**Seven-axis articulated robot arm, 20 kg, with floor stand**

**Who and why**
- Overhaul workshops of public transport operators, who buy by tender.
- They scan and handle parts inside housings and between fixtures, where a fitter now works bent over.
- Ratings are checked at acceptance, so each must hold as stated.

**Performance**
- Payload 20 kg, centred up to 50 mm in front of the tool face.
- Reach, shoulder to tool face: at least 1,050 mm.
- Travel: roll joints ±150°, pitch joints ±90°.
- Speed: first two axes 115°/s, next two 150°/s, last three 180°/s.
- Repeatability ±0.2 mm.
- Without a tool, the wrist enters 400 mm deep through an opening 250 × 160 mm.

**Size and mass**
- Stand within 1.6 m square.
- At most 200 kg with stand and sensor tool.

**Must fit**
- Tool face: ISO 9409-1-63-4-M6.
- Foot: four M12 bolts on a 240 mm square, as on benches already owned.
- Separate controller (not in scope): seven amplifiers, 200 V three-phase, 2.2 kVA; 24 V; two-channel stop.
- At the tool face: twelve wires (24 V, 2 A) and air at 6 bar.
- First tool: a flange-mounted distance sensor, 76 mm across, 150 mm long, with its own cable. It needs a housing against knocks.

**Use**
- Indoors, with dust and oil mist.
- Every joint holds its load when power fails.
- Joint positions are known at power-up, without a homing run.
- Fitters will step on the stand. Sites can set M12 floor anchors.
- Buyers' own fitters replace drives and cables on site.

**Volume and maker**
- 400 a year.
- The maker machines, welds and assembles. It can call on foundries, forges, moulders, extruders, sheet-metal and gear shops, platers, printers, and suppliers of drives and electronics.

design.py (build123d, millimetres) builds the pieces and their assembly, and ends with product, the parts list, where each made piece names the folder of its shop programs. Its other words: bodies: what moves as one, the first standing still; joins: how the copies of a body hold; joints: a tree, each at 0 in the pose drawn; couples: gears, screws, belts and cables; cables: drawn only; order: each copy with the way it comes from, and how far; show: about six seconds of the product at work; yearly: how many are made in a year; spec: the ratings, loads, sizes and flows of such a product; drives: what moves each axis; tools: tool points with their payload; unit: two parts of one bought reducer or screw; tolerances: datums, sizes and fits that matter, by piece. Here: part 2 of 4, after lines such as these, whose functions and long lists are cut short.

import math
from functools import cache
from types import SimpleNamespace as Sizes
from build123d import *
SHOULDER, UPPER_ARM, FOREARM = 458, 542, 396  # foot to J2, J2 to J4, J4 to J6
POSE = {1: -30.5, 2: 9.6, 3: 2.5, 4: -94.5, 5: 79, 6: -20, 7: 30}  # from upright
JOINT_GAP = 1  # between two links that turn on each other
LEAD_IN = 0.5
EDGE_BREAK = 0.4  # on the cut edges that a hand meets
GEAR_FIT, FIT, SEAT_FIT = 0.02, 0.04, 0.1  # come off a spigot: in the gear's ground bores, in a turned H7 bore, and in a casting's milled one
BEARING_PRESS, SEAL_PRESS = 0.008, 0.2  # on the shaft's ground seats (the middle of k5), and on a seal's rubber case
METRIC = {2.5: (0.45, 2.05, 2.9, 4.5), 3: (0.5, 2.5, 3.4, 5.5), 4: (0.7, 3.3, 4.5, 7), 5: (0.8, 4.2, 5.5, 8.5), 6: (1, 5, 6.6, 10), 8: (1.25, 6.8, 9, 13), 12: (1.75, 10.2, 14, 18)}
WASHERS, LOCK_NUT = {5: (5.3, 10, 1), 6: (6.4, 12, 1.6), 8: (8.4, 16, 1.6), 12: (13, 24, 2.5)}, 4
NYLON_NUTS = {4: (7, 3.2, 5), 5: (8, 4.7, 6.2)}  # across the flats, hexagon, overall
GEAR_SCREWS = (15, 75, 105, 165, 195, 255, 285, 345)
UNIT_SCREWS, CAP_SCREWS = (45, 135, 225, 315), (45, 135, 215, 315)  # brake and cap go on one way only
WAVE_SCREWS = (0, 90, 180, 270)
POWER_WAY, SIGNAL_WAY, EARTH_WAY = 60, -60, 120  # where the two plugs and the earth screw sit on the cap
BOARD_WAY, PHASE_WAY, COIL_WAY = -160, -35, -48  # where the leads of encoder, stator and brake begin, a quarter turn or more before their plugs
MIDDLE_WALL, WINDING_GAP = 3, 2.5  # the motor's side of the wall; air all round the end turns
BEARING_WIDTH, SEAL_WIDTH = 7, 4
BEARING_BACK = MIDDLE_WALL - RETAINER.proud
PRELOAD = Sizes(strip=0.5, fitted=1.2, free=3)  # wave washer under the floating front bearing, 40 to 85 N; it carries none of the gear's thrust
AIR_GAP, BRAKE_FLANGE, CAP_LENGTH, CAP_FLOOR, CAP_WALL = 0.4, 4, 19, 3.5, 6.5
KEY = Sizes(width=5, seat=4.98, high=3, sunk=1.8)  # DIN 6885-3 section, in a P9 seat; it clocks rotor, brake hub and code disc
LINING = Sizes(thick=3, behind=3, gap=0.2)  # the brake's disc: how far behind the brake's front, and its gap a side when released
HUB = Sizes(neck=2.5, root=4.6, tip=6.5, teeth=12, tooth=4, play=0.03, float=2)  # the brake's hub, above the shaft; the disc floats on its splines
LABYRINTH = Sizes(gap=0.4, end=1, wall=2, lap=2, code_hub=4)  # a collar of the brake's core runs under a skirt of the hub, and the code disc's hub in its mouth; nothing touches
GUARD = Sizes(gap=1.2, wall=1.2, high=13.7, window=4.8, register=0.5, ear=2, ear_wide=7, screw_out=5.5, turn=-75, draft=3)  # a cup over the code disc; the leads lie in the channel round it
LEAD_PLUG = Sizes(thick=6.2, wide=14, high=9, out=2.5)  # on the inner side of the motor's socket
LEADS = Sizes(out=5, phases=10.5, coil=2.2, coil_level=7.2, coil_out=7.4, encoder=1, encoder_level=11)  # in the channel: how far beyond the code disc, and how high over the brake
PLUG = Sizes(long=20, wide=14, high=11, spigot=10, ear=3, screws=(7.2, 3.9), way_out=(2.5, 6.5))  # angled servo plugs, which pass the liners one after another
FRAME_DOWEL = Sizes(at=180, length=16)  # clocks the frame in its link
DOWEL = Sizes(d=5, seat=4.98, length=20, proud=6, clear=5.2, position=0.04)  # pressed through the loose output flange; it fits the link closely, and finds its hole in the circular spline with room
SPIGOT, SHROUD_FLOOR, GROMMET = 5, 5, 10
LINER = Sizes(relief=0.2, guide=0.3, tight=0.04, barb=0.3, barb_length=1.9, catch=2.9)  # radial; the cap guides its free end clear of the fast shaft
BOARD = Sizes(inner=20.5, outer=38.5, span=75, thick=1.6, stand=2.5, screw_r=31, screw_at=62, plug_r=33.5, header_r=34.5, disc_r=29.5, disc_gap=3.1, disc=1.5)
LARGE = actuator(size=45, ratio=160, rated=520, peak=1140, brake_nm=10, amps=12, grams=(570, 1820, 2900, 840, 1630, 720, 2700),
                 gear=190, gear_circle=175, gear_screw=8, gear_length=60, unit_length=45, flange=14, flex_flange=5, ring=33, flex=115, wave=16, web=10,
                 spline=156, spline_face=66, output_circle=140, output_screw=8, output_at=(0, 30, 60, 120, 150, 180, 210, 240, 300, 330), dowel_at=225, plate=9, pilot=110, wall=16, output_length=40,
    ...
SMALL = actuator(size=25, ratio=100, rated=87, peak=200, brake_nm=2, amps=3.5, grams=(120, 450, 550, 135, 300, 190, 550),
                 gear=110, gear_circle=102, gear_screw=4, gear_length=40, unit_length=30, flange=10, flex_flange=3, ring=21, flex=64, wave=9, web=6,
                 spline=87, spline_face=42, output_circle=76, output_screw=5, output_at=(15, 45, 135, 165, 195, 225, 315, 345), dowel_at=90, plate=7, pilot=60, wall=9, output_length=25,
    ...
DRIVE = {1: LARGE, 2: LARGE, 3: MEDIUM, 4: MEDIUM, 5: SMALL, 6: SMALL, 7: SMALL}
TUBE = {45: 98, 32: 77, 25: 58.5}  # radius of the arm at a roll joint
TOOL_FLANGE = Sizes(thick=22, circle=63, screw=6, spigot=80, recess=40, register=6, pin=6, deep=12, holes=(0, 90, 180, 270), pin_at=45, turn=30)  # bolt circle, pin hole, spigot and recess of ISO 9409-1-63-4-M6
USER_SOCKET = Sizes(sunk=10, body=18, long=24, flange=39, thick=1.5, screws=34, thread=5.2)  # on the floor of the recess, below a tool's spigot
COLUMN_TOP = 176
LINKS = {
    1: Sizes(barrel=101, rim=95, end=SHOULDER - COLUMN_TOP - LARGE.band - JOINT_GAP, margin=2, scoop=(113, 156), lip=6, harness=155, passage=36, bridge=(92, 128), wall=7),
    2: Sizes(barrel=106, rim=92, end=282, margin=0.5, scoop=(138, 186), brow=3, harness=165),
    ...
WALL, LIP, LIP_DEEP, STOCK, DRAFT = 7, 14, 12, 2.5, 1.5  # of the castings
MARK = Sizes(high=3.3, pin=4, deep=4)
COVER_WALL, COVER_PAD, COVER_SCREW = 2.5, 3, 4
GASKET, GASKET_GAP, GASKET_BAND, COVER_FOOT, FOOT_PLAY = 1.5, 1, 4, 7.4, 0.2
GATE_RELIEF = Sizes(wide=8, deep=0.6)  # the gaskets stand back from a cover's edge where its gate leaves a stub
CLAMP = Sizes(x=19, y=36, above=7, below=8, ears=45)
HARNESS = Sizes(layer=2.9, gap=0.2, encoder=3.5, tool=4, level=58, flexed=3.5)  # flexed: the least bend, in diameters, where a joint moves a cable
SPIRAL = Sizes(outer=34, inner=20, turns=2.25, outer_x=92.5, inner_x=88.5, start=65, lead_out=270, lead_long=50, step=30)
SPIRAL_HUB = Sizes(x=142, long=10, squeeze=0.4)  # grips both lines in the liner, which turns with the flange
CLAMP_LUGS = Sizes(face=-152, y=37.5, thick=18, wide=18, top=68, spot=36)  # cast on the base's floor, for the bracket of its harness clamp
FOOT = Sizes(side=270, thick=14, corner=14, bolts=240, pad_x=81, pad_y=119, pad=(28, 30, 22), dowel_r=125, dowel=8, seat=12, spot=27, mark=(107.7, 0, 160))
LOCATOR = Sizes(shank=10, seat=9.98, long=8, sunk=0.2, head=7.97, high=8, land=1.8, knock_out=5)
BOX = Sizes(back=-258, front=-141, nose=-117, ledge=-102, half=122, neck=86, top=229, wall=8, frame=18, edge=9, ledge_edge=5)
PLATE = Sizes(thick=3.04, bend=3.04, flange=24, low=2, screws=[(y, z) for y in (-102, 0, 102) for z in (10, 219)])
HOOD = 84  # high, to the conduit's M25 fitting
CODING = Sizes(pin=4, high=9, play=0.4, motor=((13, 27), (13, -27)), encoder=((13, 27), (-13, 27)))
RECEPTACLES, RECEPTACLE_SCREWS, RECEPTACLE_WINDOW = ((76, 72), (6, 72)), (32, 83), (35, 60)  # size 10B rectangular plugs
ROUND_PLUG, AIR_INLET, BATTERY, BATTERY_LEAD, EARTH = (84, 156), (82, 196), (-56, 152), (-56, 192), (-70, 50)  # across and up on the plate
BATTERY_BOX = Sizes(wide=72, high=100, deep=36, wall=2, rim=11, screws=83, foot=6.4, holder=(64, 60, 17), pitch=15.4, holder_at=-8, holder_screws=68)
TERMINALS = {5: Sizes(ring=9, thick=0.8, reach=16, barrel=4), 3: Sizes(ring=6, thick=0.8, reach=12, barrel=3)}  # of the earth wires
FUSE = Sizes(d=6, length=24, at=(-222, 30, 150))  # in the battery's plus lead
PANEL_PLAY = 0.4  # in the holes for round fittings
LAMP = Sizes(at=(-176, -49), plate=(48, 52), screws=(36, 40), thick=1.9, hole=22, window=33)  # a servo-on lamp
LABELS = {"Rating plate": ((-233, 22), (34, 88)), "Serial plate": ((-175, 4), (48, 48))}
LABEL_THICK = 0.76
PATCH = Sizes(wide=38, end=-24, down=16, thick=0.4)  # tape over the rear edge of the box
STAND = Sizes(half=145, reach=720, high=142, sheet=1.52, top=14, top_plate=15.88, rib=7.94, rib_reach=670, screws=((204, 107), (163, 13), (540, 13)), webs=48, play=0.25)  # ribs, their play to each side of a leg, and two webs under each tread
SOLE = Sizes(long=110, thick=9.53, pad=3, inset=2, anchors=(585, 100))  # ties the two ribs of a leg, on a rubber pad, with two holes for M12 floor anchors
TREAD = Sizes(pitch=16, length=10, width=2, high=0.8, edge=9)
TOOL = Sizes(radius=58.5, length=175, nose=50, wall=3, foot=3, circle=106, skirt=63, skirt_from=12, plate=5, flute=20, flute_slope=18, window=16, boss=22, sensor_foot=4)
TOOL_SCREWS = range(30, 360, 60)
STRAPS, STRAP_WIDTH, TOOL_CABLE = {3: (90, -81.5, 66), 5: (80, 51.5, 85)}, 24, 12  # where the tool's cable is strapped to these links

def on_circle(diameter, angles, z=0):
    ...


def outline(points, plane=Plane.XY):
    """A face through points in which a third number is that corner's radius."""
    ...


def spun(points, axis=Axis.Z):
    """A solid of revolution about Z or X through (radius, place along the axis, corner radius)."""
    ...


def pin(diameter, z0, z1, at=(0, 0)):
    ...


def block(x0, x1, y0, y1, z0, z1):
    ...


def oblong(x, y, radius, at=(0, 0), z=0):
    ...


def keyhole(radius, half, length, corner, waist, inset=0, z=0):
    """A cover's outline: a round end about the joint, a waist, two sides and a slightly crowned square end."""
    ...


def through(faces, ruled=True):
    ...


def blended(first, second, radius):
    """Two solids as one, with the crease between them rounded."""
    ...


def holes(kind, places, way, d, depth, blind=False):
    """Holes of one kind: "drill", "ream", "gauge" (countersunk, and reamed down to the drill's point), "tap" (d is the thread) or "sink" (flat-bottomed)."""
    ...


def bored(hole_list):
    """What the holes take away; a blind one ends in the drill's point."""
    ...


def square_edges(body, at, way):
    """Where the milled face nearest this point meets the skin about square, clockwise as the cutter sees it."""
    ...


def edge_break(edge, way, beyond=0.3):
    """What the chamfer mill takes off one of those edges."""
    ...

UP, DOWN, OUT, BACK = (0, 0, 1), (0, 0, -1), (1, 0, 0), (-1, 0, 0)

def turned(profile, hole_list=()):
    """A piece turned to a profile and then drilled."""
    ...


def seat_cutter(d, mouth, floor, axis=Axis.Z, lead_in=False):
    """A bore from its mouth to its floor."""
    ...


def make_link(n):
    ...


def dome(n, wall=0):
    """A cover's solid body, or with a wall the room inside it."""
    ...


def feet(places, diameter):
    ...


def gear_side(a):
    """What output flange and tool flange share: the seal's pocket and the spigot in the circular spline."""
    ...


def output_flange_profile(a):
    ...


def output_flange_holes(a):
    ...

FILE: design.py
def make_output_flange(a):
    return turned(output_flange_profile(a), output_flange_holes(a))


TOOL_FACE = SMALL.spline_face + TOOL_FLANGE.thick
TOOL_SCREW_SEAT, SOCKET_SEAT = SMALL.spline_face + 8.5, TOOL_FACE - USER_SOCKET.sunk


def tool_flange_profile():
    c, f, a = LEAD_IN, TOOL_FLANGE, SMALL
    rim, step, collar = a.spline / 2 + 1.5, TOOL_FACE - f.register, a.liner / 2 + 3.2
    return gear_side(a)[:-1] + [(rim, a.spline_face, c), (rim, step, c), (f.spigot / 2, step), (f.spigot / 2, TOOL_FACE, c), (f.recess / 2, TOOL_FACE, c), (f.recess / 2, SOCKET_SEAT),
                                (collar, SOCKET_SEAT, 0.3), (collar, a.output), (a.liner / 2, a.output, c)]


def socket_screws(z):
    return on_circle(USER_SOCKET.screws, (0, 180), z)


def socket_threads():
    return holes("tap", socket_screws(SOCKET_SEAT), DOWN, 2.5, USER_SOCKET.thread, True)


def tool_flange_mark():
    return holes("gauge", [(SMALL.spline / 2 + 1.5, 0, SMALL.spline_face + 5)], BACK, MARK.pin, MARK.deep, True)


def tool_flange_holes():
    f, a = TOOL_FLANGE, SMALL
    places, dowel = on_circle(a.output_circle, a.output_at, TOOL_FACE), on_circle(a.output_circle, [a.dowel_at], TOOL_FACE)
    return (holes("drill", places, DOWN, METRIC[a.output_screw][2], f.thick + 0.5) + holes("sink", places + dowel, DOWN, METRIC[a.output_screw][3] + 1, TOOL_FACE - TOOL_SCREW_SEAT)
            + holes("ream", dowel, DOWN, DOWEL.seat, f.thick + 0.5)
            + holes("tap", on_circle(f.circle, [t + f.turn for t in f.holes], TOOL_FACE), DOWN, f.screw, f.deep + 2, True)
            + holes("ream", on_circle(f.circle, [f.pin_at + f.turn], TOOL_FACE), DOWN, f.pin, f.deep, True))


def make_tool_flange():
    return turned(tool_flange_profile(), tool_flange_holes() + socket_threads() + tool_flange_mark())


def cap_profile(a):
    guide = a.liner / 2 - LINER.relief + LINER.guide
    return [(a.chamber, a.brake_back, 0.3), (a.housing / 2 - 0.3, a.brake_back, 0.3), (a.housing / 2 - 0.3, a.back, 0.3), (guide, a.back, LEAD_IN), (guide, a.back + CAP_FLOOR), (a.chamber, a.back + CAP_FLOOR)]


def plug_place(a, side):
    """On the back of the cap: the motor's plug (side 1) or the encoder's (-1). The cable leaves along x."""
    return Pos(on_circle(2 * a.lead_r, [POWER_WAY if side > 0 else SIGNAL_WAY], a.back)[0])


def plug_screws(side, z=0):
    return [Vector(i * PLUG.screws[0], -i * side * PLUG.screws[1], z) for i in (1, -1)]


def earth_screw(a):
    return on_circle(a.cap_circle, [EARTH_WAY], a.back)[0]


def cap_holes(a):
    return (holes("drill", on_circle(a.cap_circle, CAP_SCREWS, a.back), UP, METRIC[3][2], CAP_LENGTH + 0.5)
            + holes("drill", [plug_place(a, side).position for side in (1, -1)], UP, PLUG.spigot, CAP_FLOOR + 0.5)
            + holes("tap", [plug_place(a, side).position + p for side in (1, -1) for p in plug_screws(side)], UP, 2.5, CAP_FLOOR + 0.5)
            + holes("tap", [earth_screw(a)], UP, 3, 6, True))


def make_encoder_cap(a):
    return turned(cap_profile(a), cap_holes(a))


def guard_cup(a, wall=0):
    """Its z runs from the brake's core toward the cap."""
    r, top = a.disc_r + GUARD.gap + GUARD.wall - wall, GUARD.high - wall
    return spun([(0, 0), (r, 0), (r - top * math.tan(math.radians(GUARD.draft)), top, 1.5 * GUARD.wall - wall), (0, top)])


def guard_place(a):
    return Rot(0, 0, GUARD.turn) * Pos(0, 0, a.core_back) * Rot(180, 0, 0)


def guard_screws(a, z=0):
    return on_circle(2 * (a.disc_r + GUARD.screw_out), (0, 180), z)


def guard_outside(a):
    return guard_cup(a).fuse(Solid.extrude(oblong(2 * (a.disc_r + GUARD.screw_out) + GUARD.ear_wide, GUARD.ear_wide, 1.5), (0, 0, GUARD.ear))).solid()


def guard_room(a):
    """The disc's chamber, the bore for the liner, and the low window through which the board reaches in."""
    section = outline([(a.disc_r, 0), (a.chamber, 0), (a.chamber, GUARD.window), (a.disc_r, GUARD.window)], Plane.XZ)
    window = Rot(0, 0, GUARD.turn - BOARD_WAY - a.window / 2) * Solid.revolve(section, a.window, Axis.Z)
    return guard_cup(a, GUARD.wall).fuse(window & guard_cup(a), pin(a.liner + 2, 0, GUARD.high)).solid()


def guard_holes(a):
    return [pin(METRIC[2.5][2], 0, GUARD.ear, (p.X, p.Y)) for p in guard_screws(a)]


def make_disc_guard(a):
    with BuildPart() as guard:
        add(guard_outside(a))
        add([guard_room(a), *guard_holes(a)], mode=Mode.SUBTRACT)
    return guard.part


def shroud_profile(a):
    r, inside = TUBE[a.size], a.gear / 2 + SEAT_FIT
    return [(inside, 0.3, 0.3), (r, 0.3, LEAD_IN), (r, a.band, LEAD_IN), (a.spline / 2 + 1, a.band, 0.3), (a.spline / 2 + 1, a.ring_face, 0.3), (inside, a.ring_face)]


def shroud_holes(a):
    head, deep = METRIC[a.gear_screw][3] + 0.5, a.band - a.ring_face
    return (holes("drill", on_circle(a.gear_circle, GEAR_SCREWS, a.band), DOWN, head, deep + 0.5)
            + holes("drill", on_circle(a.gear_circle, UNIT_SCREWS, a.band), DOWN, METRIC[a.gear_screw][2], deep + 0.5)
            + holes("sink", on_circle(a.gear_circle, UNIT_SCREWS, a.band), DOWN, head, deep - SHROUD_FLOOR))


def make_shroud(a):
    """The smooth band between the two seams of a roll joint."""
    return turned(shroud_profile(a), shroud_holes(a))


def liner_profile(a, barb=True):
    """Pressed into the output flange, and snapped there between its collar and a ring barb. Without the barb: before the seat is grooved."""
    r, catch = a.liner / 2, a.spline_face + LINER.catch
    seat = r + (LINER.tight if barb else LINER.barb)
    ring = [(r - LINER.relief, catch - LINER.barb_length), (r + LINER.barb, catch - 0.5)] + [(r + LINER.barb, catch), (seat, catch)] * barb
    return [(a.liner_bore / 2, a.back - 1, 0.4), (r - LINER.relief, a.back - 1, 0.4), *ring, (seat, a.output), (r + 3, a.output), (r + 3, a.output + 2, 0.3), (a.liner_bore / 2, a.output + 2, 0.8)]


def make_liner(a):
    return turned(liner_profile(a))


def board_screws():
    return on_circle(2 * BOARD.screw_r, (BOARD.screw_at, -BOARD.screw_at))


def make_encoder_board():
    with BuildPart() as board:
        with BuildSketch(Plane.XZ):
            Polygon((BOARD.inner, 0), (BOARD.outer, 0), (BOARD.outer, BOARD.thick), (BOARD.inner, BOARD.thick), align=None)
        half = revolve(axis=Axis.Z, revolution_arc=BOARD.span)
        mirror(half, Plane.XZ)
        with Locations(*[p + Vector(0, 0, BOARD.thick) for p in board_screws()]):
            Hole(2.7 / 2)
    return board.part


def board_place(a):
    """On the brake's core, parts toward the code disc."""
    return Rot(0, 0, BOARD_WAY) * Pos(a.board_shift, 0, a.brake_back - BOARD.stand) * Rot(180, 0, 0)


# ================================================================ actuators: bought parts
# Teeth, rollers, balls, windings, and the brakes' springs and armatures are left out
def ring_holes(a):
    return holes("drill", on_circle(a.gear_circle, GEAR_SCREWS + UNIT_SCREWS, a.ring_face), DOWN, METRIC[a.gear_screw][2], a.ring + 0.5)


def make_flexspline(a):
    z, top, step, r, skin = a.flange, a.flange + a.flex_flange, a.spline / 2 - 2, a.flex / 2, a.flex / 100
    groove = a.spline / 2 + 0.4
    return turned([(step, z), (groove, z), (groove, z + 1.15), (groove + 2, z + 1.15), (groove + 2, z), (a.gear / 2, z), (a.gear / 2, top), (r, top), (r, a.spline_face - 4), (r - skin, a.spline_face - 4), (r - skin, top - skin), (step, top - skin)], ring_holes(a))


def race(a, play):
    """The vee in which the crossed rollers run."""
    mid, r = a.flange + a.flex_flange + (a.ring - a.flex_flange) / 2, a.spline / 2 + play
    return [(r, mid - 3), (r + 3, mid), (r, mid + 3)]


def make_bearing_ring(a):
    z, r = a.flange + a.flex_flange, a.spline / 2 + 0.06
    return turned([(r, z), (a.gear / 2, z), (a.gear / 2, a.ring_face, LEAD_IN), (r, a.ring_face), *race(a, 0.06)[::-1]], ring_holes(a))


def spline_threads(a):
    return holes("tap", on_circle(a.output_circle, a.output_at, a.spline_face), DOWN, a.output_screw, a.grip + 4)


def make_circular_spline(a):
    z, face, r = a.flange + a.flex_flange + 1, a.spline_face, a.flex / 2
    dowel = holes("drill", on_circle(a.output_circle, [a.dowel_at], face), DOWN, DOWEL.clear, DOWEL.length - DOWEL.proud - a.plate + 1)
    return turned([(r + 1.5, z), (a.spline / 2, z), *race(a, 0), (a.spline / 2, face, 0.3), (r + 2.3, face), (r + 2.3, face - 0.75), (r + 1, face - 0.75, 0.2), (r + 1, face - 3.5), (r + 0.1, face - 3.5), (r + 0.1, face - 4 - a.wave), (r + 1.5, face - 5 - a.wave)], spline_threads(a) + dowel)


def wave_screw_seat(a):
    return a.spline_face - 4.2 - a.wave_screw


def make_wave_generator(a):
    front, r, places = a.spline_face - 4, a.flex / 2 - a.flex / 100 - 0.1, on_circle(a.wave_circle, WAVE_SCREWS, a.spline_face - 4)
    return turned([(a.shaft / 2, a.wave_back, 2 * LEAD_IN), (a.collar / 2 + 1, a.wave_back), (a.collar / 2 + 1, front - a.wave), (r, front - a.wave, LEAD_IN), (r, front, LEAD_IN), (a.shaft / 2, front)],
                  holes("drill", places, DOWN, METRIC[a.wave_screw][2], a.web + 0.5) + holes("sink", places, DOWN, METRIC[a.wave_screw][3] + 0.5, front - wave_screw_seat(a)))


def make_stator(a):
    front, back, r, bore = a.stack_mid + a.stack / 2, a.stack_mid - a.stack / 2, a.stator / 2 - 0.02, a.stator_bore / 2
    turns = a.stator / 2 - 1 - WINDING_GAP
    return turned([(bore, back), (bore + 1, back), (bore + 1, back - a.winding, 1), (turns, back - a.winding, 1), (turns, back), (r, back), (r, front), (turns, front), (turns, front + a.winding, 1), (bore + 1, front + a.winding, 1), (bore + 1, front), (bore, front)])


def keyed(a, profile):
    with BuildPart() as hub:
        add(turned(profile))
        add(block(0, a.shaft / 2 - KEY.sunk + KEY.high + 0.1, -KEY.width / 2, KEY.width / 2, a.back, a.flange), mode=Mode.SUBTRACT)
    return hub.part


def make_rotor(a):
    front, back, r, bore = a.stack_mid + a.stack / 2, a.stack_mid - a.stack / 2, a.stator_bore / 2 - AIR_GAP, a.shaft / 2
    web = [(bore + 5.5, back), (bore + 5.5, back + 6), (r - 7, back + 6), (r - 7, back)] if a is not SMALL else [(bore + 5.5, back)]
    return keyed(a, [(bore, a.rotor_back), (bore + 5.5, a.rotor_back), *web, (r, back), (r, front), (bore + 3, front), (bore + 3, BEARING_BACK - 1.2), (bore + 1.8, BEARING_BACK), (bore, BEARING_BACK, 0.3)])


def splines(a, play=0):
    with BuildSketch() as section:
        Circle(a.shaft / 2 + HUB.root + play)
        with PolarLocations(a.shaft / 2 + HUB.root, HUB.teeth):
            Rectangle(2 * (HUB.tip - HUB.root - 0.2 + play), HUB.tooth + 2 * play)
    return section.face()


def make_brake_hub(a):
    bore, z, k, section = a.shaft / 2, a.brake_back, LABYRINTH, splines(a)
    neck, skirt, tip, start = bore + HUB.neck, z + 2 * k.end + k.wall, bore + HUB.tip, a.brake_front - LINING.behind - LINING.thick - HUB.float
    with BuildPart() as hub:
        add(turned([(0, z), (neck, z, 0.2), (neck, skirt + k.lap + k.end), (bore + HUB.root, skirt + k.lap + k.end), (bore + HUB.root, skirt), (tip, skirt), (tip, start), (0, start)]))
        extrude(Pos(0, 0, start) * section, amount=a.rotor_back - start, dir=UP)
        add(keyed(a, [(bore, z), (tip + 1, z), (tip + 1, a.rotor_back), (bore, a.rotor_back, 0.3)]), mode=Mode.INTERSECT)
    return hub.part


def make_brake_disc(a):
    section = splines(a, HUB.play)
    with BuildPart() as disc:
        with BuildSketch(Plane.XY.offset(a.brake_front - LINING.behind)):
            Circle(a.disc_r - 1)
            add(section, mode=Mode.SUBTRACT)
        extrude(amount=-LINING.thick)
    return disc.part


def board_threads(a):
    return holes("tap", [(board_place(a) * Pos(p)).position for p in board_screws()], UP, 2.5, 6)


def guard_threads(a):
    return holes("tap", [(guard_place(a) * Pos(p)).position for p in guard_screws(a)], UP, 2.5, 6)

def make_brake(a):
    r, shaft, z, slot, k = a.chamber - FIT / 2, a.shaft / 2, a.brake_front, a.disc_r - 0.5, LABYRINTH
    bore, mouth, collar, register = shaft + HUB.tip + k.gap, shaft + k.code_hub + k.gap, (shaft + HUB.neck + k.gap, shaft + HUB.root - k.gap), a.disc_r + GUARD.gap - 0.15
    near, far, floor, top = z - LINING.behind + LINING.gap, z - LINING.behind - LINING.thick - LINING.gap, a.brake_back + k.end, a.core_back - GUARD.register
    wall, tip = floor + k.wall, floor + k.wall + k.end + k.lap
    with BuildPart() as brake:
        add(turned([(bore, wall), (collar[1], wall), (collar[1], tip), (collar[0], tip), (collar[0], floor), (mouth, floor), (mouth, top, 0.3), (register, top, 0.2), (register, a.core_back), (r, a.core_back, 0.3),
                    (r, a.brake_back), (a.housing / 2 - 0.3, a.brake_back), (a.housing / 2 - 0.3, a.frame_back), (r, a.frame_back), (r, z, LEAD_IN), (bore, z), (bore, near), (slot, near), (slot, far), (bore, far)]))
        add([pin(6, h.at.Z, a.brake_back, (h.at.X, h.at.Y)) for h in board_threads(a)])
        add(bored(board_threads(a) + guard_threads(a) + holes("drill", on_circle(a.cap_circle, CAP_SCREWS, a.brake_back), UP, METRIC[3][2], BRAKE_FLANGE + 0.5)), mode=Mode.SUBTRACT)
        # The stator's leads are sealed into this hole with silicone.
        add(bored(holes("drill", on_circle(2 * (a.disc_r + LEADS.out), [PHASE_WAY], a.core_back), UP, 2 * a.core + 1.1, a.brake + 2)), mode=Mode.SUBTRACT)
    return brake.part


def make_code_disc(a):
    bore, hub = a.shaft / 2, a.shaft / 2 + LABYRINTH.code_hub
    return keyed(a, [(bore, a.code_back), (a.disc_r, a.code_back), (a.disc_r, a.code_face), (hub, a.code_face), (hub, a.brake_back, 0.3), (bore, a.brake_back, 0.3)])


def make_preload_washer(a):  # drawn flat, as high as it is fitted
    bore, r = a.oil_seal[0] / 2 + 0.3, a.front_bearing / 2 - 0.2
    return turned([(bore, 0), (r, 0), (r, PRELOAD.fitted), (bore, PRELOAD.fitted)])


def bearing_sizes(a, front):
    return (a.journal, a.front_bearing, a.front_width) if front else (a.shaft, a.bearing, BEARING_WIDTH)


def make_ball_ring(a, front, outer):
    inside, outside, w = bearing_sizes(a, front)
    r, bore, mid = outside / 2, inside / 2, inside / 2 + 1.9
    if outer:
        return turned([(mid + 0.05, 0), (r, 0, 0.3), (r, w, 0.3), (mid + 0.05, w), (mid + 0.05, w / 2 + 1), (mid + 1.05, w / 2), (mid + 0.05, w / 2 - 1)])
    return turned([(bore, 0, 0.3), (mid, 0), (mid, w / 2 - 1), (mid + 1, w / 2), (mid, w / 2 + 1), (mid, w), (bore, w, 0.3)])


def make_lip_seal(shaft, outside, wide):
    r, bore = (outside + SEAL_PRESS) / 2, shaft / 2
    return turned([(bore + 2.2, 0), (r, 0, 0.3), (r, wide, 0.3), (r - 1, wide), (r - 1, 1), (bore + 2.2, 1), (bore + 1, wide - 0.6), (bore - 0.2, wide - 1), (bore + 1, 1)])


def make_key(a):
    with BuildPart() as key:
        with BuildSketch():
            SlotOverall(a.key, KEY.width)
        extrude(amount=KEY.high)
    return key.part


def make_o_ring(bore, cord):
    with BuildPart() as ring:
        Torus((bore + cord) / 2, cord / 2)
    return ring.part


def make_grommet():
    r, lip = GROMMET / 2, PLATE.thick
    return turned([(4.1, -1.5), (r + 0.8, -1.5, 0.4), (r + 0.8, 0), (r + 0.1, 0), (r + 0.1, lip), (r + 0.6, lip), (r - 0.2, lip + 1.2), (4.1, lip + 1.2)])


def make_plug(side):
    """Socket and angled plug, mated, with the latch underneath. It lies under z = 0."""
    p = PLUG
    with BuildPart() as plug:
        extrude(oblong(p.long, p.wide, 2.5), amount=1 - p.high)
        extrude(oblong(8, 4, 1, z=1 - p.high), amount=-1)
        add(turned([(0, 0), ((p.spigot - 0.2) / 2, 0), ((p.spigot - 0.2) / 2, CAP_FLOOR, LEAD_IN), (0, CAP_FLOOR)]))
        for at in plug_screws(side):
            extrude(oblong(9, 9, 2.4, (at.X + math.copysign(2, at.X), at.Y + math.copysign(2, at.Y)), -p.ear), amount=-p.high, mode=Mode.SUBTRACT)
        add(bored(holes("drill", plug_screws(side), DOWN, METRIC[2.5][2], p.high)), mode=Mode.SUBTRACT)
    return plug.part


def lead_plug_place(a):
    return Rot(0, 0, POWER_WAY) * Pos(a.disc_r + LEAD_PLUG.out + LEAD_PLUG.thick / 2, 0, a.back + CAP_FLOOR)


def make_lead_plug():
    """The leads of stator and brake enter its -y side; the latch is on top."""
    p = LEAD_PLUG
    with BuildPart() as plug:
        extrude(oblong(p.thick, p.wide, 0.8), amount=p.high)
        extrude(oblong(3, 6, 0.8, z=p.high), amount=1)
    return plug.part


def make_harness_clamp(a):
    """Split, with a rubber insert that grips the whole harness; its ears lie on z = 0. Drawn shut and in one piece"""
    c, near = CLAMP, {45: 2, 32: 4, 25: 6}[a.size]
    half_x, half_y = (max(abs(place[i]) + d / 2 for (_, j), (d, *place) in lanes().items() if j >= near) for i in (1, 0))
    with BuildPart() as clamp:
        extrude(oblong(c.x, c.y, 1.2, z=-c.below), amount=c.below + c.above)
        extrude(oblong(c.x, c.ears + 7, 3), amount=2)
        extrude(oblong(2 * half_x + HARNESS.gap, 2 * half_y + HARNESS.gap, 1.5), amount=c.below + 1, both=True, mode=Mode.SUBTRACT)
        with Locations((0, c.ears / 2, 2), (0, -c.ears / 2, 2)):
            Hole(METRIC[3][2] / 2)
    return clamp.part


def make_spiral_hub():
    """Each hole is slit to the rim, so that it goes over its line from the side. Drawn shut"""
    k, r = SPIRAL_HUB, (SMALL.liner_bore + SPIRAL_HUB.squeeze) / 2
    return turned([(0, 0), (r, 0, 0.8), (r, k.long, 0.8), (0, k.long)], holes("drill", on_circle(HARNESS.tool + HARNESS.gap, (0, 180)), UP, HARNESS.tool, k.long + 0.5))


def make_user_connector():
    """A flanged shell. Its wired insert passes the liners and locks into it, and a collet at its back grips the lines."""
    u, z = USER_SOCKET, SOCKET_SEAT
    return turned([(0, z - u.long), (u.body / 2, z - u.long, 1), (u.body / 2, z), (u.flange / 2, z), (u.flange / 2, z + u.thick), (u.body / 2 + 1, z + u.thick), (u.body / 2 + 1, z + 3.5, 0.5), (0, z + 3.5)],
                  holes("drill", socket_screws(z + u.thick), DOWN, METRIC[2.5][2], u.thick + 0.5))


# ================================================================ screws
def make_cap_screw(d, length):
    head = METRIC[d][3]
    with BuildPart() as screw:
        add(turned([(0, -length), (d / 2, -length, min(0.12 * d, 0.6)), (d / 2, 0), (head / 2, 0), (head / 2, d, d / 10), (0, d)]))
        with BuildSketch(Plane.XY.offset(d)):
            RegularPolygon({2.5: 2, 3: 2.5, 4: 3, 5: 4, 6: 5, 8: 6}[d] / 2, 6, major_radius=False)
        extrude(amount=-0.55 * d, mode=Mode.SUBTRACT)
    return screw.part


def make_button_screw(d, length):
    with BuildPart() as screw:
        add(turned([(0, -length), (d / 2, -length, 0.12 * d), (d / 2, 0), (0.94 * d, 0), (0.94 * d, 0.08 * d), (0.86 * d, 0.22 * d), (0.38 * d, 0.56 * d), (0, 0.56 * d)]))
        with BuildSketch(Plane.XY.offset(0.56 * d)):
            RegularPolygon(0.3 * d, 6, major_radius=False)
        extrude(amount=-0.35 * d, mode=Mode.SUBTRACT)
    return screw.part


def make_set_screw(d, length):
    with BuildPart() as screw:
        add(turned([(0, -length), (d / 2, -length, 0.12 * d), (d / 2, 0), (0, 0)]))
        with BuildSketch():
            RegularPolygon(d / 4, 6, major_radius=False)
        extrude(amount=-0.52 * d, mode=Mode.SUBTRACT)
    return screw.part


def make_foot_bolt():
    with BuildPart() as bolt:
        with BuildSketch():
            RegularPolygon(9, 6, major_radius=False)
        extrude(amount=7.5)
        add(turned([(0, 0), (10.4, 0, 1.2), (10.4, 7.5, 1.2), (0, 7.5)]), mode=Mode.INTERSECT)
        add(turned([(0, -30), (6, -30, 0.6), (6, 0), (0, 0)]))
    return bolt.part


def make_washer(d):
    bore, outside, thick = WASHERS[d]
    return turned([(bore / 2, 0), (outside / 2, 0), (outside / 2, thick), (bore / 2, thick)])


def make_lock_nut(d):
    with BuildPart() as nut:
        with BuildSketch():
            RegularPolygon(d / 2 + 2.5, 6, major_radius=False)
            Circle(d / 2, mode=Mode.SUBTRACT)
        extrude(amount=LOCK_NUT)
    return nut.part


def make_nylon_nut(d):
    flats, hexagon, high = NYLON_NUTS[d]
    with BuildPart() as nut:
        with BuildSketch():
            RegularPolygon(flats / 2, 6, major_radius=False)
            Circle(d / 2, mode=Mode.SUBTRACT)
        extrude(amount=hexagon)
        add(turned([(d / 2, hexagon), (0.47 * flats, hexagon), (0.47 * flats, high, 0.5), (d / 2, high)]))
    return nut.part


def make_dowel(d, length):
    return turned([(0, 0), (d / 2, 0, 0.5), (d / 2, length, 0.5), (0, length)])


def make_locating_pin(diamond):
    k, r = LOCATOR, LOCATOR.head / 2
    with BuildPart() as locator:
        add(turned([(0, -k.long), (k.shank / 2, -k.long, 0.3), (k.shank / 2, 0), (r, 0), (r, k.high, 1), (0, k.high)]))
        if diamond:
            with BuildSketch():
                Circle(r + 1)
                Polygon((r, -k.land / 2), (r, k.land / 2), (0, r - 0.8), (-r, k.land / 2), (-r, -k.land / 2), (0, 0.8 - r), align=None, mode=Mode.SUBTRACT)
            extrude(amount=k.high, mode=Mode.SUBTRACT)
    return locator.part


# ================================================================ base
def box_plan(z, inset=0):
    """The rear box seen from above; its sides lean in for draft, its nose slopes down to the column."""
    lean = (z - BOX.top / 2) * math.tan(math.radians(1.1)) + inset
    nose, back = BOX.nose + (BOX.ledge - BOX.nose) * (BOX.top - z) / (BOX.top - COLUMN_TOP) - inset, BOX.back - 40
    side = [(back, BOX.half - lean), (BOX.front - lean, BOX.half - lean, 16 - inset), (BOX.front + 6 - lean, BOX.neck - 2 - lean, 6 + inset), (nose, BOX.neck - 2 - lean, 11 - inset)]
    return outline([(x, -y, *r) for x, y, *r in side] + side[::-1], Plane.XY.offset(z))


def column_plan(z, inset=0):
    return keyhole(TUBE[LARGE.size], BOX.neck, 175, 20, 40, inset - (COLUMN_TOP - z) * math.tan(math.radians(1.1)), z).rotate(Axis.Z, 180)


@cache
def base_outside():
    with BuildPart() as base:
        column = through([column_plan(2), column_plan(COLUMN_TOP - 3)])
        column = blended(column.fillet(BOX.ledge_edge, column.faces().sort_by()[-1].edges()), block(-250, 250, -250, 250, -STOCK, FOOT.thick), 7)
        foot = through([oblong(FOOT.side + 0.5, FOOT.side + 0.5, FOOT.corner, z=-STOCK), oblong(FOOT.side - 7, FOOT.side - 7, FOOT.corner - 3, z=COLUMN_TOP)])
        add(column & foot.fuse(block(-200, 0, -BOX.half + 12, BOX.half - 12, -STOCK, COLUMN_TOP)))
        box = through([box_plan(-STOCK), box_plan(BOX.top)])
        add(box.fillet(BOX.edge, box.faces().sort_by()[-1].edges().filter_by(lambda e: e.center().X > BOX.back - 39)))
        add(spun([(0, 150), (TUBE[LARGE.size] + 0.3, 150), (TUBE[LARGE.size] - 0.3, COLUMN_TOP + STOCK), (0, COLUMN_TOP + STOCK)]))
        add(through([oblong(26, 20, 5, (98, 0), 5), oblong(20, 14, 4, (97.5, 0), COLUMN_TOP - 6)]))  # rib
        for at in pad_places():
            add(through([oblong(FOOT.pad[0] + 1, FOOT.pad[1] + 1, 4, at, 5), oblong(FOOT.pad[0] - 1, FOOT.pad[1] - 1, 3, at, FOOT.pad[2])]))
    return base.part.solid()


def pad_places():
    return [(i * FOOT.pad_x, j * FOOT.pad_y) for i in (1, -1) for j in (1, -1)]


def foot_bolts(z):
    return [Vector(i * FOOT.bolts / 2, j * FOOT.bolts / 2, z) for i in (1, -1) for j in (1, -1)]


def foot_dowels(z):
    return [(0, side * FOOT.dowel_r, z) for side in (1, -1)]


def base_mark():
    return holes("gauge", [FOOT.mark], BACK, MARK.pin, MARK.deep, True)


def rear_opening(x):
    return Plane.YZ.offset(x) * oblong(2 * (BOX.half - BOX.frame + 4), BOX.top - 2 * BOX.frame, 12, (0, BOX.top / 2))


@cache
def base_room():
    with BuildPart() as room:
        add(through([column_plan(BOX.wall, BOX.wall + 1), column_plan(COLUMN_TOP - 24, BOX.wall + 1)]))
        add(through([box_plan(BOX.wall + 0.5, BOX.wall), box_plan(BOX.top - BOX.wall, BOX.wall)]) & block(BOX.back + 14, BOX.nose - BOX.wall - 2, -200, 200, 0, 300))
        add(pin(LARGE.housing - 2 * STOCK, 100, COLUMN_TOP + 10))
        extrude(rear_opening(BOX.back - 10), amount=30)
        k = CLAMP_LUGS
        for y in (k.y, -k.y):
            add(through([oblong(k.thick + STOCK + more, k.wide + more, 3, (k.face + (k.thick - STOCK) / 2, y), z) for more, z in ((3, 0), (0, k.top))]), mode=Mode.SUBTRACT)
    return room.part.solid()


def lug_seats():
    """Spot faces for the harness bracket, and its threads."""
    k, places = CLAMP_LUGS, [Vector(CLAMP_LUGS.face, side * CLAMP_LUGS.y, HARNESS.level) for side in (1, -1)]
    return holes("sink", [p - Vector(2 * STOCK, 0, 0) for p in places], OUT, k.spot, 2 * STOCK), holes("tap", places, OUT, COVER_SCREW, 9, True)


def base_holes():
    a, dowels = LARGE, foot_dowels(0) + [(FOOT.dowel_r, 0, 0)]
    return (holes("drill", foot_bolts(0), UP, METRIC[12][2], FOOT.thick + 1) + holes("ream", dowels, UP, FOOT.dowel, FOOT.thick + 1)
            + holes("sink", foot_bolts(FOOT.thick + 2), DOWN, FOOT.spot, FOOT.thick + 2 - FOOT.seat)
            + holes("tap", on_circle(a.gear_circle, GEAR_SCREWS, COLUMN_TOP), DOWN, a.gear_screw, a.gear_length - a.ring_face + 1.5, True)
            + holes("ream", on_circle(a.gear_circle, [180 + FRAME_DOWEL.at], COLUMN_TOP), DOWN, DOWEL.d, DOWEL.proud + 1, True)
            + holes("tap", [(BOX.back, -u, z) for u, z in PLATE.screws], OUT, 5, 8, True)
            + holes("tap", [(*at, FOOT.pad[2]) for at in pad_places()], DOWN, 8, 12, True)
            + holes("tap", [(LAMP.at[0] + x, LAMP.at[1] + y, BOX.top) for x, y in lamp_screws()], DOWN, 4, BOX.wall + 1)
            + holes("sink", [(*LAMP.at, BOX.top)], DOWN, LAMP.window, BOX.wall + 1))


def faced_base():
    """The outside, with underside, rear and column faced."""
    return base_outside().cut(block(-400, 200, -200, 200, -10, 0), block(-400, BOX.back, -200, 200, -10, 300), pin(2 * TUBE[LARGE.size] + 3, COLUMN_TOP, COLUMN_TOP + 5)).solid()


def base_edges():
    """The edges that are broken, by the way that their face looks: underside, rear and column."""
    return {way: square_edges(faced_base(), at, way) for at, way in (((0, 0, 0), DOWN), ((BOX.back, 0, 0), BACK), ((0, 0, COLUMN_TOP), UP))}


@cache
def make_base():
    with BuildPart() as base:
        add(faced_base())
        for way, edges in base_edges().items():
            for edge in edges:
                add(edge_break(edge, way), mode=Mode.SUBTRACT)
        add(base_room(), mode=Mode.SUBTRACT)
        add(seat_cutter(LARGE.housing, COLUMN_TOP, COLUMN_TOP - 26, lead_in=True), mode=Mode.SUBTRACT)
        add(bored(base_holes() + base_mark() + sum(lug_seats(), [])), mode=Mode.SUBTRACT)
    return base.part


def receptacle_screws(z):
    return [Vector(u + i * RECEPTACLE_SCREWS[0] / 2, v + j * RECEPTACLE_SCREWS[1] / 2, z) for u, v in RECEPTACLES for i in (1, -1) for j in (1, -1)]


def plate_threads():
    cover = [(BATTERY[0] + x, BATTERY[1], PLATE.thick) for x, _ in battery_screws()]
    holder = [(BATTERY[0], BATTERY[1] + BATTERY_BOX.holder_at + j * BATTERY_BOX.holder_screws / 2, PLATE.thick) for j in (1, -1)]
    return [holes("tap", places, DOWN, 3, PLATE.thick + 0.5) for places in (cover, holder)]


def plate_openings():
    bolts = [(at, METRIC[5][2]) for at in (*PLATE.screws, EARTH)] + [((p.X, p.Y), METRIC[4][2]) for p in receptacle_screws(0)]
    return bolts + [(ROUND_PLUG, 22 + PANEL_PLAY), (AIR_INLET, 14 + PANEL_PLAY), (BATTERY_LEAD, GROMMET)]


def make_connector_plate():
    """Its x runs across, y up, z away from the box."""
    t, r = PLATE.thick, PLATE.bend
    half = [(BOX.half, 0, r + t), (BOX.half, PLATE.flange), (BOX.half - t, PLATE.flange), (BOX.half - t, t, r)]
    with BuildPart() as plate:
        extrude(outline(half + [(-x, *rest) for x, *rest in half[::-1]], Plane.XZ.offset(-PLATE.low)), amount=BOX.top - PLATE.low, dir=(0, 1, 0))
        with BuildSketch():
            with Locations(*RECEPTACLES):
                RectangleRounded(*RECEPTACLE_WINDOW, 3)
            for at, d in plate_openings():
                with Locations(at):
                    Circle(d / 2)
        extrude(amount=t, mode=Mode.SUBTRACT)
        add(bored(sum(plate_threads(), [])), mode=Mode.SUBTRACT)
    return plate.part


def plate_gasket_faces():
    return oblong(2 * BOX.half - 14, BOX.top - 4, 6, (0, BOX.top / 2)), oblong(2 * (BOX.half - BOX.frame + 4), BOX.top - 2 * BOX.frame, 12, (0, BOX.top / 2))


def make_plate_gasket():
    outer, window = plate_gasket_faces()
    with BuildPart() as gasket:
        with BuildSketch():
            add(outer)
            add(window, mode=Mode.SUBTRACT)
            with Locations(*PLATE.screws):
                Circle(WASHERS[5][1] / 2, mode=Mode.SUBTRACT)
        extrude(amount=GASKET)
    return gasket.part


def make_receptacle(coding):
    with BuildPart() as housing:
        extrude(oblong(43, 93, 5), amount=4)
        extrude(oblong(43, 73, 6), amount=27)
        extrude(oblong(33, 58, 3), amount=-14)
        extrude(oblong(35, 64, 3, z=17), amount=10, mode=Mode.SUBTRACT)
        add([Pos(*at, 17) * turned([(0, 0), (CODING.pin / 2, 0), (CODING.pin / 2, CODING.high, 1), (0, CODING.high)]) for at in coding])
        for side in (1, -1):  # the locking lever's cheeks and pivots
            extrude(outline([(-30, 9, 4), (6, 9, 4), (6, 40, 4), (-6, 40, 4), (-14, 22), (-30, 22, 4)], Plane.YZ.offset(side * 21.5)), amount=1.6, dir=(side, 0, 0))
            add(Plane((side * 23, 0, 15), z_dir=(side, 0, 0)) * pin(9, 0, 2.5))
        with GridLocations(*RECEPTACLE_SCREWS, 2, 2):
            Cylinder(METRIC[4][2] / 2, 10, mode=Mode.SUBTRACT)
    return housing.part


def make_hood(coding):
    with BuildPart() as hood:
        loft([oblong(43, 73, 6, z=27), oblong(43, 73, 6, z=52), oblong(41, 48, 8, z=72)], ruled=True)
        extrude(oblong(35, 64, 3, z=17), amount=10)
        with BuildSketch(Plane.XY.offset(72)):
            RegularPolygon(18, 6, major_radius=False)
        extrude(amount=HOOD - 72)
        add([pin(25, HOOD - 10, HOOD), *[pin(CODING.pin + CODING.play, 17, 18 + CODING.high, at) for at in coding]], mode=Mode.SUBTRACT)
    return hood.part


def make_conduit_fitting():
    return turned([(0, -9), (12.5, -9, 1), (12.5, 0), (20, 0, 1), (20, 18, 1), (17.5, 18), (17.5, 24), (19, 24), (19, 48, 3), (0, 48)])


def make_round_plug():
    return turned([(0, -14), (11, -14, 1), (11, PLATE.thick), (16, PLATE.thick), (16, 22, 1), (12.5, 22), (12.5, 76), (14.5, 76), (14.5, 90, 2), (0, 90)])


def make_air_inlet():
    return turned([(0, -12), (7, -12, 1), (7, PLATE.thick), (11, PLATE.thick), (11, 12), (15, 12, 1), (15, 36, 5), (0, 36)])


def make_ring_terminal(d):
    t = TERMINALS[d]
    with BuildPart() as terminal:
        with BuildSketch():
            Circle(t.ring / 2)
            Rectangle(t.reach, t.barrel, align=(Align.MIN, Align.CENTER))
            Circle((d + 0.3) / 2, mode=Mode.SUBTRACT)
        extrude(amount=t.thick)
        add(Plane((t.reach, 0, t.barrel / 2 + 0.2), z_dir=BACK) * pin(t.barrel, 0, t.reach / 2))
    return terminal.part


def make_fuse():
    return turned([(0, 0), (FUSE.d / 2, 0, 1), (FUSE.d / 2, FUSE.length, 1), (0, FUSE.length)])


def cell_places():
    return [(BATTERY_BOX.pitch * (i - 1.5), 0) for i in range(4)]


def make_battery_holder():
    wide, long, high = BATTERY_BOX.holder
    with BuildPart() as holder:
        extrude(oblong(wide, long, 2), amount=high - 4.8)
        extrude(oblong(12, BATTERY_BOX.holder_screws + 8, 3), amount=2)
        for x, _ in cell_places():
            add(Plane.XZ.offset(-25.3) * pin(14.6, 0, 50.6, (x, 9.15)), mode=Mode.SUBTRACT)
        with GridLocations(1, BATTERY_BOX.holder_screws, 1, 2):
            Cylinder(METRIC[3][2] / 2, 10, mode=Mode.SUBTRACT)
    return holder.part


def make_cell():
    return turned([(0, 0), (7.15, 0, 0.4), (7.15, 49.1, 0.4), (2.55, 49.1), (2.55, 50.3), (0, 50.3)])


def battery_cover_body(wall=0):
    b = BATTERY_BOX
    cup = Solid.extrude_taper(oblong(b.wide - 2 * wall, b.high - 2 * wall, 6 - wall, z=-bool(wall)), (0, 0, b.deep - wall + bool(wall)), DRAFT)
    return cup.fillet(4 - wall, cup.faces().sort_by()[-1].edges())


def battery_cover_outside():
    b = BATTERY_BOX
    return battery_cover_body().fuse(Solid.extrude_taper(oblong(b.wide + 2 * b.rim, 16, 5), (0, 0, 2.5), DRAFT)).solid()


def battery_screws():
    return [(i * BATTERY_BOX.screws / 2, 0) for i in (1, -1)]


def battery_cover_holes():
    return [pin(METRIC[3][2], -GASKET_GAP - 1, 4, at) for at in battery_screws()]


def make_battery_cover():
    with BuildPart() as cover:
        add([battery_cover_outside(), *feet(battery_screws(), BATTERY_BOX.foot)])
        add([battery_cover_body(BATTERY_BOX.wall), *battery_cover_holes()], mode=Mode.SUBTRACT)
    return cover.part


def make_battery_gasket():
    b = BATTERY_BOX
    with BuildPart() as gasket:
        with BuildSketch():
            RectangleRounded(b.wide + 3, b.high + 3, 7.5)
            RectangleRounded(b.wide + 2 * (b.rim - GATE_RELIEF.deep), 16, 5)
            RectangleRounded(b.wide - 5, b.high - 5, 4, mode=Mode.SUBTRACT)
            with Locations(*battery_screws()):
                Circle((b.foot + FOOT_PLAY) / 2, mode=Mode.SUBTRACT)
        extrude(amount=GASKET)
    return gasket.part


def lamp_screws():
    return [(i * LAMP.screws[0] / 2, j * LAMP.screws[1] / 2) for i in (1, -1) for j in (1, -1)]


def make_lamp_plate():  # bedded in sealant
    with BuildPart() as plate:
        with BuildSketch():
            RectangleRounded(*LAMP.plate, 2)
            Circle((LAMP.hole + PANEL_PLAY) / 2, mode=Mode.SUBTRACT)
            with Locations(*lamp_screws()):
                Circle(METRIC[4][2] / 2, mode=Mode.SUBTRACT)
        extrude(amount=LAMP.thick)
    return plate.part


def make_lamp():
    return spun([(0, -34), (LAMP.hole / 2, -34), (LAMP.hole / 2, LAMP.thick), (15, LAMP.thick), (15, 9, 1), (12.5, 9), (12, 22, 9), (0, 23)])


def make_label(name):
    with BuildPart() as label:
        with BuildSketch():
            RectangleRounded(*LABELS[name][1], 2)
        extrude(amount=LABEL_THICK)
    return label.part


def make_tape_patch():
    def box(out):
        body = through([box_plan(BOX.top / 2, -out), box_plan(BOX.top + out, -out)])
        return body.fillet(BOX.edge + out, body.faces().sort_by()[-1].edges().filter_by(lambda e: e.center().X > BOX.back - 39))

    with BuildPart() as patch:
        add(box(PATCH.thick).cut(box(0)))
        add(block(BOX.back, BOX.back + PATCH.wide, -BOX.half - 5, PATCH.end, BOX.top - PATCH.down, BOX.top + 5), mode=Mode.INTERSECT)
    return patch.part


# ================================================================ stand
LEG_START = STAND.half + 1
LEG_TOP = STAND.high - STAND.sheet
LEG_SLOPE = math.degrees(math.atan2(LEG_TOP, STAND.reach - LEG_START))
LEG_LENGTH = round(math.hypot(LEG_TOP, STAND.reach - LEG_START))
RIB_OFFSET = STAND.half - STAND.sheet - STAND.play - STAND.rib / 2


def leg_height(x):
    return LEG_TOP * (STAND.reach - x) / (STAND.reach - LEG_START)


def leg_side_outline():
    tip = STAND.reach - 12
    return [(LEG_START, 0), (tip, 0), (tip, leg_height(tip)), (LEG_START, LEG_TOP)]


def make_leg_side():
    with BuildPart() as side:
        with BuildSketch():
            Polygon(*leg_side_outline(), align=None)
            with Locations(*STAND.screws):
                Circle(METRIC[8][2] / 2, mode=Mode.SUBTRACT)
        extrude(amount=STAND.sheet)
    return side.part


def leg_web_outline():
    """Notched over the sole."""
    start, high = STAND.rib_reach - SOLE.long - 2, SOLE.thick + 0.3
    tip = STAND.rib_reach - 10
    return [(LEG_START, 0), (start, 0), (start, high, 2), (tip, high), (tip, leg_height(tip)), (LEG_START, LEG_TOP)]


def make_leg_web():
    with BuildPart() as web:
        extrude(outline(leg_web_outline()), amount=STAND.sheet, dir=UP)
    return web.part


def sole_plan(inset):
    with BuildSketch() as plan:
        with Locations((STAND.rib_reach - SOLE.long / 2, 0)):
            RectangleRounded(SOLE.long - 2 * inset, 2 * (RIB_OFFSET - STAND.rib / 2 - inset), 3)
        with Locations(*[(SOLE.anchors[0], side * SOLE.anchors[1]) for side in (1, -1)]):
            Circle(METRIC[12][2] / 2 + inset, mode=Mode.SUBTRACT)
    return plan.face()


def make_sole():
    face = sole_plan(0)
    with BuildPart() as sole:
        extrude(face, amount=SOLE.thick)
    return sole.part


def make_stand_pad():
    face = sole_plan(SOLE.inset)
    with BuildPart() as pad:
        extrude(face, amount=SOLE.pad)
    return pad.part


def tread_grains():
    """Place and direction of the raised grains."""
    along, across = (int((size - 2 * TREAD.edge) // TREAD.pitch) + 1 for size in (LEG_LENGTH, 2 * STAND.half))
    return [(LEG_LENGTH / 2 + (i - (along - 1) / 2) * TREAD.pitch, (j - (across - 1) / 2) * TREAD.pitch, 45 if (i + j) % 2 else -45) for i in range(along) for j in range(across)]


def make_tread_plate():
    t, h = STAND.sheet, TREAD.high
    blank = block(0, LEG_LENGTH, -STAND.half, STAND.half, 0, t).solid()
    grain = Solid.make_wedge(TREAD.length + 2 * h, h, TREAD.width + 2 * h, h, h, TREAD.length + h, TREAD.width + h, Plane((-TREAD.length / 2 - h, TREAD.width / 2 + h, 0), OUT, (0, -1, 0)))
    places, (foot, *flanks) = [Pos(x, y) * Rot(0, 0, turn) for x, y, turn in tread_grains()], grain.faces().sort_by()
    with BuildPart() as plate:
        under, *edges, _ = blank.chamfer(EDGE_BREAK, None, blank.edges().filter_by(Plane.XY)).faces().sort_by()
        side = [Face(under.outer_wire(), [at * foot.outer_wire() for at in places])] + [at * flank for at in places for flank in flanks]
        add(Solid(Shell(edges + side + [Pos(0, 0, t) * face for face in side])), clean=False)
    return plate.part


def rib_outline(upper):
    """The ribs cross in half laps: the upper pair is slotted from below."""
    top, half = STAND.high - STAND.top, STAND.rib / 2 + 0.1
    slot = [(RIB_OFFSET - half, 0), (RIB_OFFSET - half, top / 2), (RIB_OFFSET + half, top / 2), (RIB_OFFSET + half, 0)]
    knee = STAND.reach - (top + 2) / LEG_TOP * (STAND.reach - LEG_START)
    side = [(STAND.rib_reach, 0), (STAND.rib_reach, leg_height(STAND.rib_reach) - 2), (knee, top)]
    side = slot + side if upper else side + [(x, z or top) for x, z in slot[::-1]]
    return side + [(-x, z) for x, z in side[::-1]]


def rib_holes():
    return holes("tap", [(side * x, z, STAND.rib) for x, z in STAND.screws for side in (1, -1)], DOWN, 8, STAND.rib + 0.5)


def make_stand_rib(upper):
    with BuildPart() as rib:
        extrude(outline(rib_outline(upper)), amount=STAND.rib, dir=UP)
        add(bored(rib_holes()), mode=Mode.SUBTRACT)
    return rib.part


def stand_top_holes():
    k, pins = LOCATOR, foot_dowels(STAND.top)
    return holes("tap", foot_bolts(STAND.top), DOWN, 12, STAND.top + 0.5) + holes("ream", pins, DOWN, k.seat, k.long + k.sunk, True) + holes("drill", pins, DOWN, k.knock_out, STAND.top + 0.5)


def stand_top_plan():
    return oblong(2 * STAND.half, 2 * STAND.half, 3)


def make_stand_top():
    """Faced, tapped and reamed on the welded cross."""
    with BuildPart() as top:
        extrude(stand_top_plan(), amount=STAND.top)
        chamfer(top.faces().sort_by()[-1].edges(), EDGE_BREAK)
        add(bored(stand_top_holes()), mode=Mode.SUBTRACT)
    return top.part


# ================================================================ tool, in the J7 actuator's coordinates
TOOL_SEAT = TOOL_FACE + TOOL.plate
SPOUT = Plane((-74, 0, TOOL_SEAT + 8), z_dir=(0.55, 0, 0.83))  # at the mouth, looking in


def tool_adapter_profile():
    """Centred on the tool flange's spigot; its skirt hangs over the last seam."""
    c, r, rim, skirt = LEAD_IN, (TOOL_FLANGE.spigot + SEAT_FIT) / 2, SMALL.spline / 2 + 2.5, TUBE[SMALL.size] + 1.5
    return [(13, TOOL_FACE, c), (r, TOOL_FACE), (r, TOOL_FACE - 5, c), (rim, TOOL_FACE - 5), (rim, TOOL_FACE - 9, c), (skirt, TOOL_FACE - 9), (skirt, TOOL.skirt_from, c), (TOOL.skirt, TOOL.skirt_from, c), (TOOL.skirt, TOOL_SEAT, c), (13, TOOL_SEAT, c)]


def tool_bolts(z):
    return on_circle(TOOL_FLANGE.circle, [t + TOOL_FLANGE.turn for t in TOOL_FLANGE.holes], z)

def tool_adapter_holes():
    f = TOOL_FLANGE
    return (holes("drill", tool_bolts(TOOL_SEAT), DOWN, METRIC[f.screw][2], TOOL.plate + 0.5) + holes("drill", on_circle(f.circle, [f.pin_at + f.turn], TOOL_SEAT), DOWN, f.pin + 0.2, TOOL.plate + 0.5)
            + holes("tap", on_circle(TOOL.circle, TOOL_SCREWS, TOOL_SEAT), DOWN, 4, 7, True))


def make_tool_adapter():
    return turned(tool_adapter_profile(), tool_adapter_holes())


def make_tape_band():
    return turned([(TOOL.skirt, TOOL.skirt_from + 0.5), (TOOL.skirt + 0.8, TOOL.skirt_from + 0.5), (TOOL.skirt + 0.8, TOOL_SEAT - 0.5), (TOOL.skirt, TOOL_SEAT - 0.5)])


def make_tool_shell():
    t, z = TOOL, TOOL_SEAT

    def bullet(wall):
        return spun([(0, z - bool(wall)), (t.radius - wall, z - bool(wall)), (t.radius - wall, z + t.length - wall, t.nose - wall), (0, z + t.length - wall)])

    def flutes(wall):
        lean = math.tan(math.radians(t.flute_slope))
        ways = [Plane(p, z_dir=Vector(p.X, p.Y, 0).normalized() * lean + Vector(UP)) for p in on_circle(t.circle + 3, TOOL_SCREWS, z + t.foot)]
        return [(way * pin(t.flute + 2 * wall, -12, 70)) & block(-99, 99, -99, 99, z - 2 if wall else z + t.foot, 300) for way in ways]

    with BuildPart() as shell:
        add(bullet(0))
        add(SPOUT * spun([(0, 0), (12, 0, 2), (22, 70), (0, 70)]))
        add(Pos(40, 0) * spun([(0, z + t.length - 50), (t.boss / 2, z + t.length - 50), (t.boss / 2, z + t.length - 6, 3), (0, z + t.length - 6)]))
        add(flutes(0), mode=Mode.SUBTRACT)
        add(bullet(t.wall).cut(*flutes(t.wall)), mode=Mode.SUBTRACT)
        add([SPOUT * spun([(0, -1), (7.5, -1), (17, 71), (0, 71)]), pin(8, z + t.length - 40, z + t.length, (40, 0))], mode=Mode.SUBTRACT)
        add(pin(t.window, z + t.length - 10, z + t.length + 1), mode=Mode.SUBTRACT)  # the sensor's window
        add(bored(holes("drill", on_circle(t.circle, TOOL_SCREWS, z + t.foot), DOWN, METRIC[4][2], t.foot + 1)), mode=Mode.SUBTRACT)
    return shell.part


def make_tool_sensor():  # what the shell houses
    z, foot = TOOL_SEAT, TOOL.sensor_foot
    return turned([(0, z), (38, z), (38, z + foot), (24, z + foot), (24, z + 120, 2), (14, z + 120), (14, z + 150, 1), (0, z + 150)], holes("drill", tool_bolts(z + foot), DOWN, METRIC[6][2], foot + 0.5))


def make_cable_strap(n):
    """A band round link, cover and the tool's cable, in the link's coordinates."""
    middle, y, z = STRAPS[n]
    ways, places = on_circle(2, range(0, 360, 8)), [middle + STRAP_WIDTH * i / 4 for i in (-2, -1, 0, 1, 2)]

    def girth(x):
        """How far link, cover and cable reach each way, at x."""
        cut = Face.make_rect(600, 600, Plane((x, 0, 0), z_dir=OUT))
        spots = [e @ (i / 12) for body in (make_link(n), Pos(0, 0, LINKS[n].rim + GASKET_GAP) * dome(n)) for e in Compound(list(body.intersect(cut))).edges() for i in range(12)]
        return [max(y * w.X + z * w.Y + TOOL_CABLE / 2, *(p.Y * w.X + p.Z * w.Y for p in spots)) for w in ways]

    def band(gap):
        rings = [[Vector(x, (r + gap) * v.Y - (s + gap) * u.Y, (s + gap) * u.X - (r + gap) * v.X) for u, v, r, s in zip(ways, ways[1:] + ways[:1], reach, reach[1:] + reach[:1])] for x, reach in girths]
        across = ways[0].cross(ways[1]).Z
        return Solid.make_loft([Wire.make_polygon([(p.X, p.Y / across, p.Z / across) for p in ring]) for ring in rings], True)

    girths = [(x, girth(x)) for x in places]
    with BuildPart() as strap:
        add(band(1.5))
        add(band(0.15), mode=Mode.SUBTRACT)
    return strap.part


# ================================================================ frames
AXES = {1: "base turn", 2: "shoulder", 3: "upper arm roll", 4: "elbow", 5: "forearm roll", 6: "wrist pitch", 7: "flange roll"}
BODY = ["base", *(f"link {n}" for n in LINKS), "flange"]
WORLD, STAND_AT = Location(), Pos(0, 0, SOLE.pad)
FOOT_AT = STAND_AT * Pos(0, 0, STAND.high)
CHAIN = [FOOT_AT]
for j, rise in zip(AXES, (0, SHOULDER, UPPER_ARM, 0, FOREARM, 0, 0)):
    CHAIN.append(CHAIN[-1] * Pos(0, 0, rise) * (Rot(0, 0, POSE[j]) if j % 2 else Rot(0, POSE[j], 0)))


def facing(origin, z, x=None):
    return Location(Plane(origin, x_dir=x, z_dir=z))


COVER_SIDE = {1: 1, 2: -1, 3: -1, 4: 1, 5: 1, 6: -1}
AT = {n: CHAIN[n] * facing((0, 0, SHOULDER * (n == 1)), (0, COVER_SIDE[n], 0), DOWN if n % 2 else UP) for n in LINKS}
# Each actuator's coordinates: FIXED goes with its frame, TURNED with its output.
FIXED, TURNED = {1: FOOT_AT * facing((0, 0, COLUMN_TOP), UP, BACK)}, {}
for n in LINKS:
    FIXED[n + 1] = AT[n] * (facing((0, 0, DRIVE[n + 1].mount), DOWN, OUT) if n % 2 else facing((LINKS[n].end, 0, 0), OUT, UP))
    TURNED[n] = AT[n] * (facing((LINKS[n].end + DRIVE[n].band + JOINT_GAP, 0, 0), BACK, UP) if n % 2 else Pos(0, 0, -DRIVE[n].mount))
TURNED[7] = FIXED[7] * Rot(0, 0, POSE[7])
LANE = {0: 1, **{n: COVER_SIDE[n] * (1 if n % 2 else -1) for n in LINKS}}  # which way the harness's lanes count along a link's y
HUB_AT = AT[6] * Rot(-SPIRAL.start - 360 * SPIRAL.turns - SPIRAL.lead_out, 0, 0) * facing((SPIRAL_HUB.x, 0, 0), OUT, (0, 1, 0))
PLATE_AT = FOOT_AT * facing((BOX.back - GASKET_GAP, 0, 0), BACK, (0, -1, 0))


def spot(frame, *point):
    return (frame * Pos(*point)).position


def heading(frame, way):
    return spot(frame, Vector(way)) - frame.position


def listed(vector):
    return [round(c, 4) for c in vector]


# ================================================================ placing and order of assembly
PLACES, BODIES, JOINS, ORDER = {}, {body: [] for body in BODY + [f"rotor {j}" for j in AXES]}, [], []


def put(name, body, *places):
    """Adds copies of a piece to a body, and gives their names."""
    known = PLACES.setdefault(name, [])
    names = [f"{name}-{len(known) + i + 1}" for i in range(len(places))]
    known += places
    BODIES[body] += names
    return names


def step(names, frame=None, *moves):
    """One step of the order; the moves lead from the piece's place outward."""
    ways = [heading(frame, move) for move in moves]
    if len(ways) == 1:
        return {"put": names, "from": listed(ways[0].normalized()), "travel": round(ways[0].length, 1)}
    return {"put": names, "path": [listed(way) for way in ways]} if ways else {"put": names}


LOCKED, PATCHED = ", thread lock", ", nylon patch"  # the patch where the screw passes through plastic, which thread lock would crack


def screwed(d, length, body, frame, seats, out=UP, *moves, lock=LOCKED, kind="Screw"):
    """Cap screws whose heads bear on the seats, and the step that drives them."""
    names = put(f"{kind} M{d}x{length}{lock}", body, *[frame * facing(seat, out) for seat in seats])
    return step(names, frame, *(moves or [Vector(out) * (length + 30)]))


def join(names, other, how):
    JOINS.extend([name, other[0], how] for name in names)
    return names
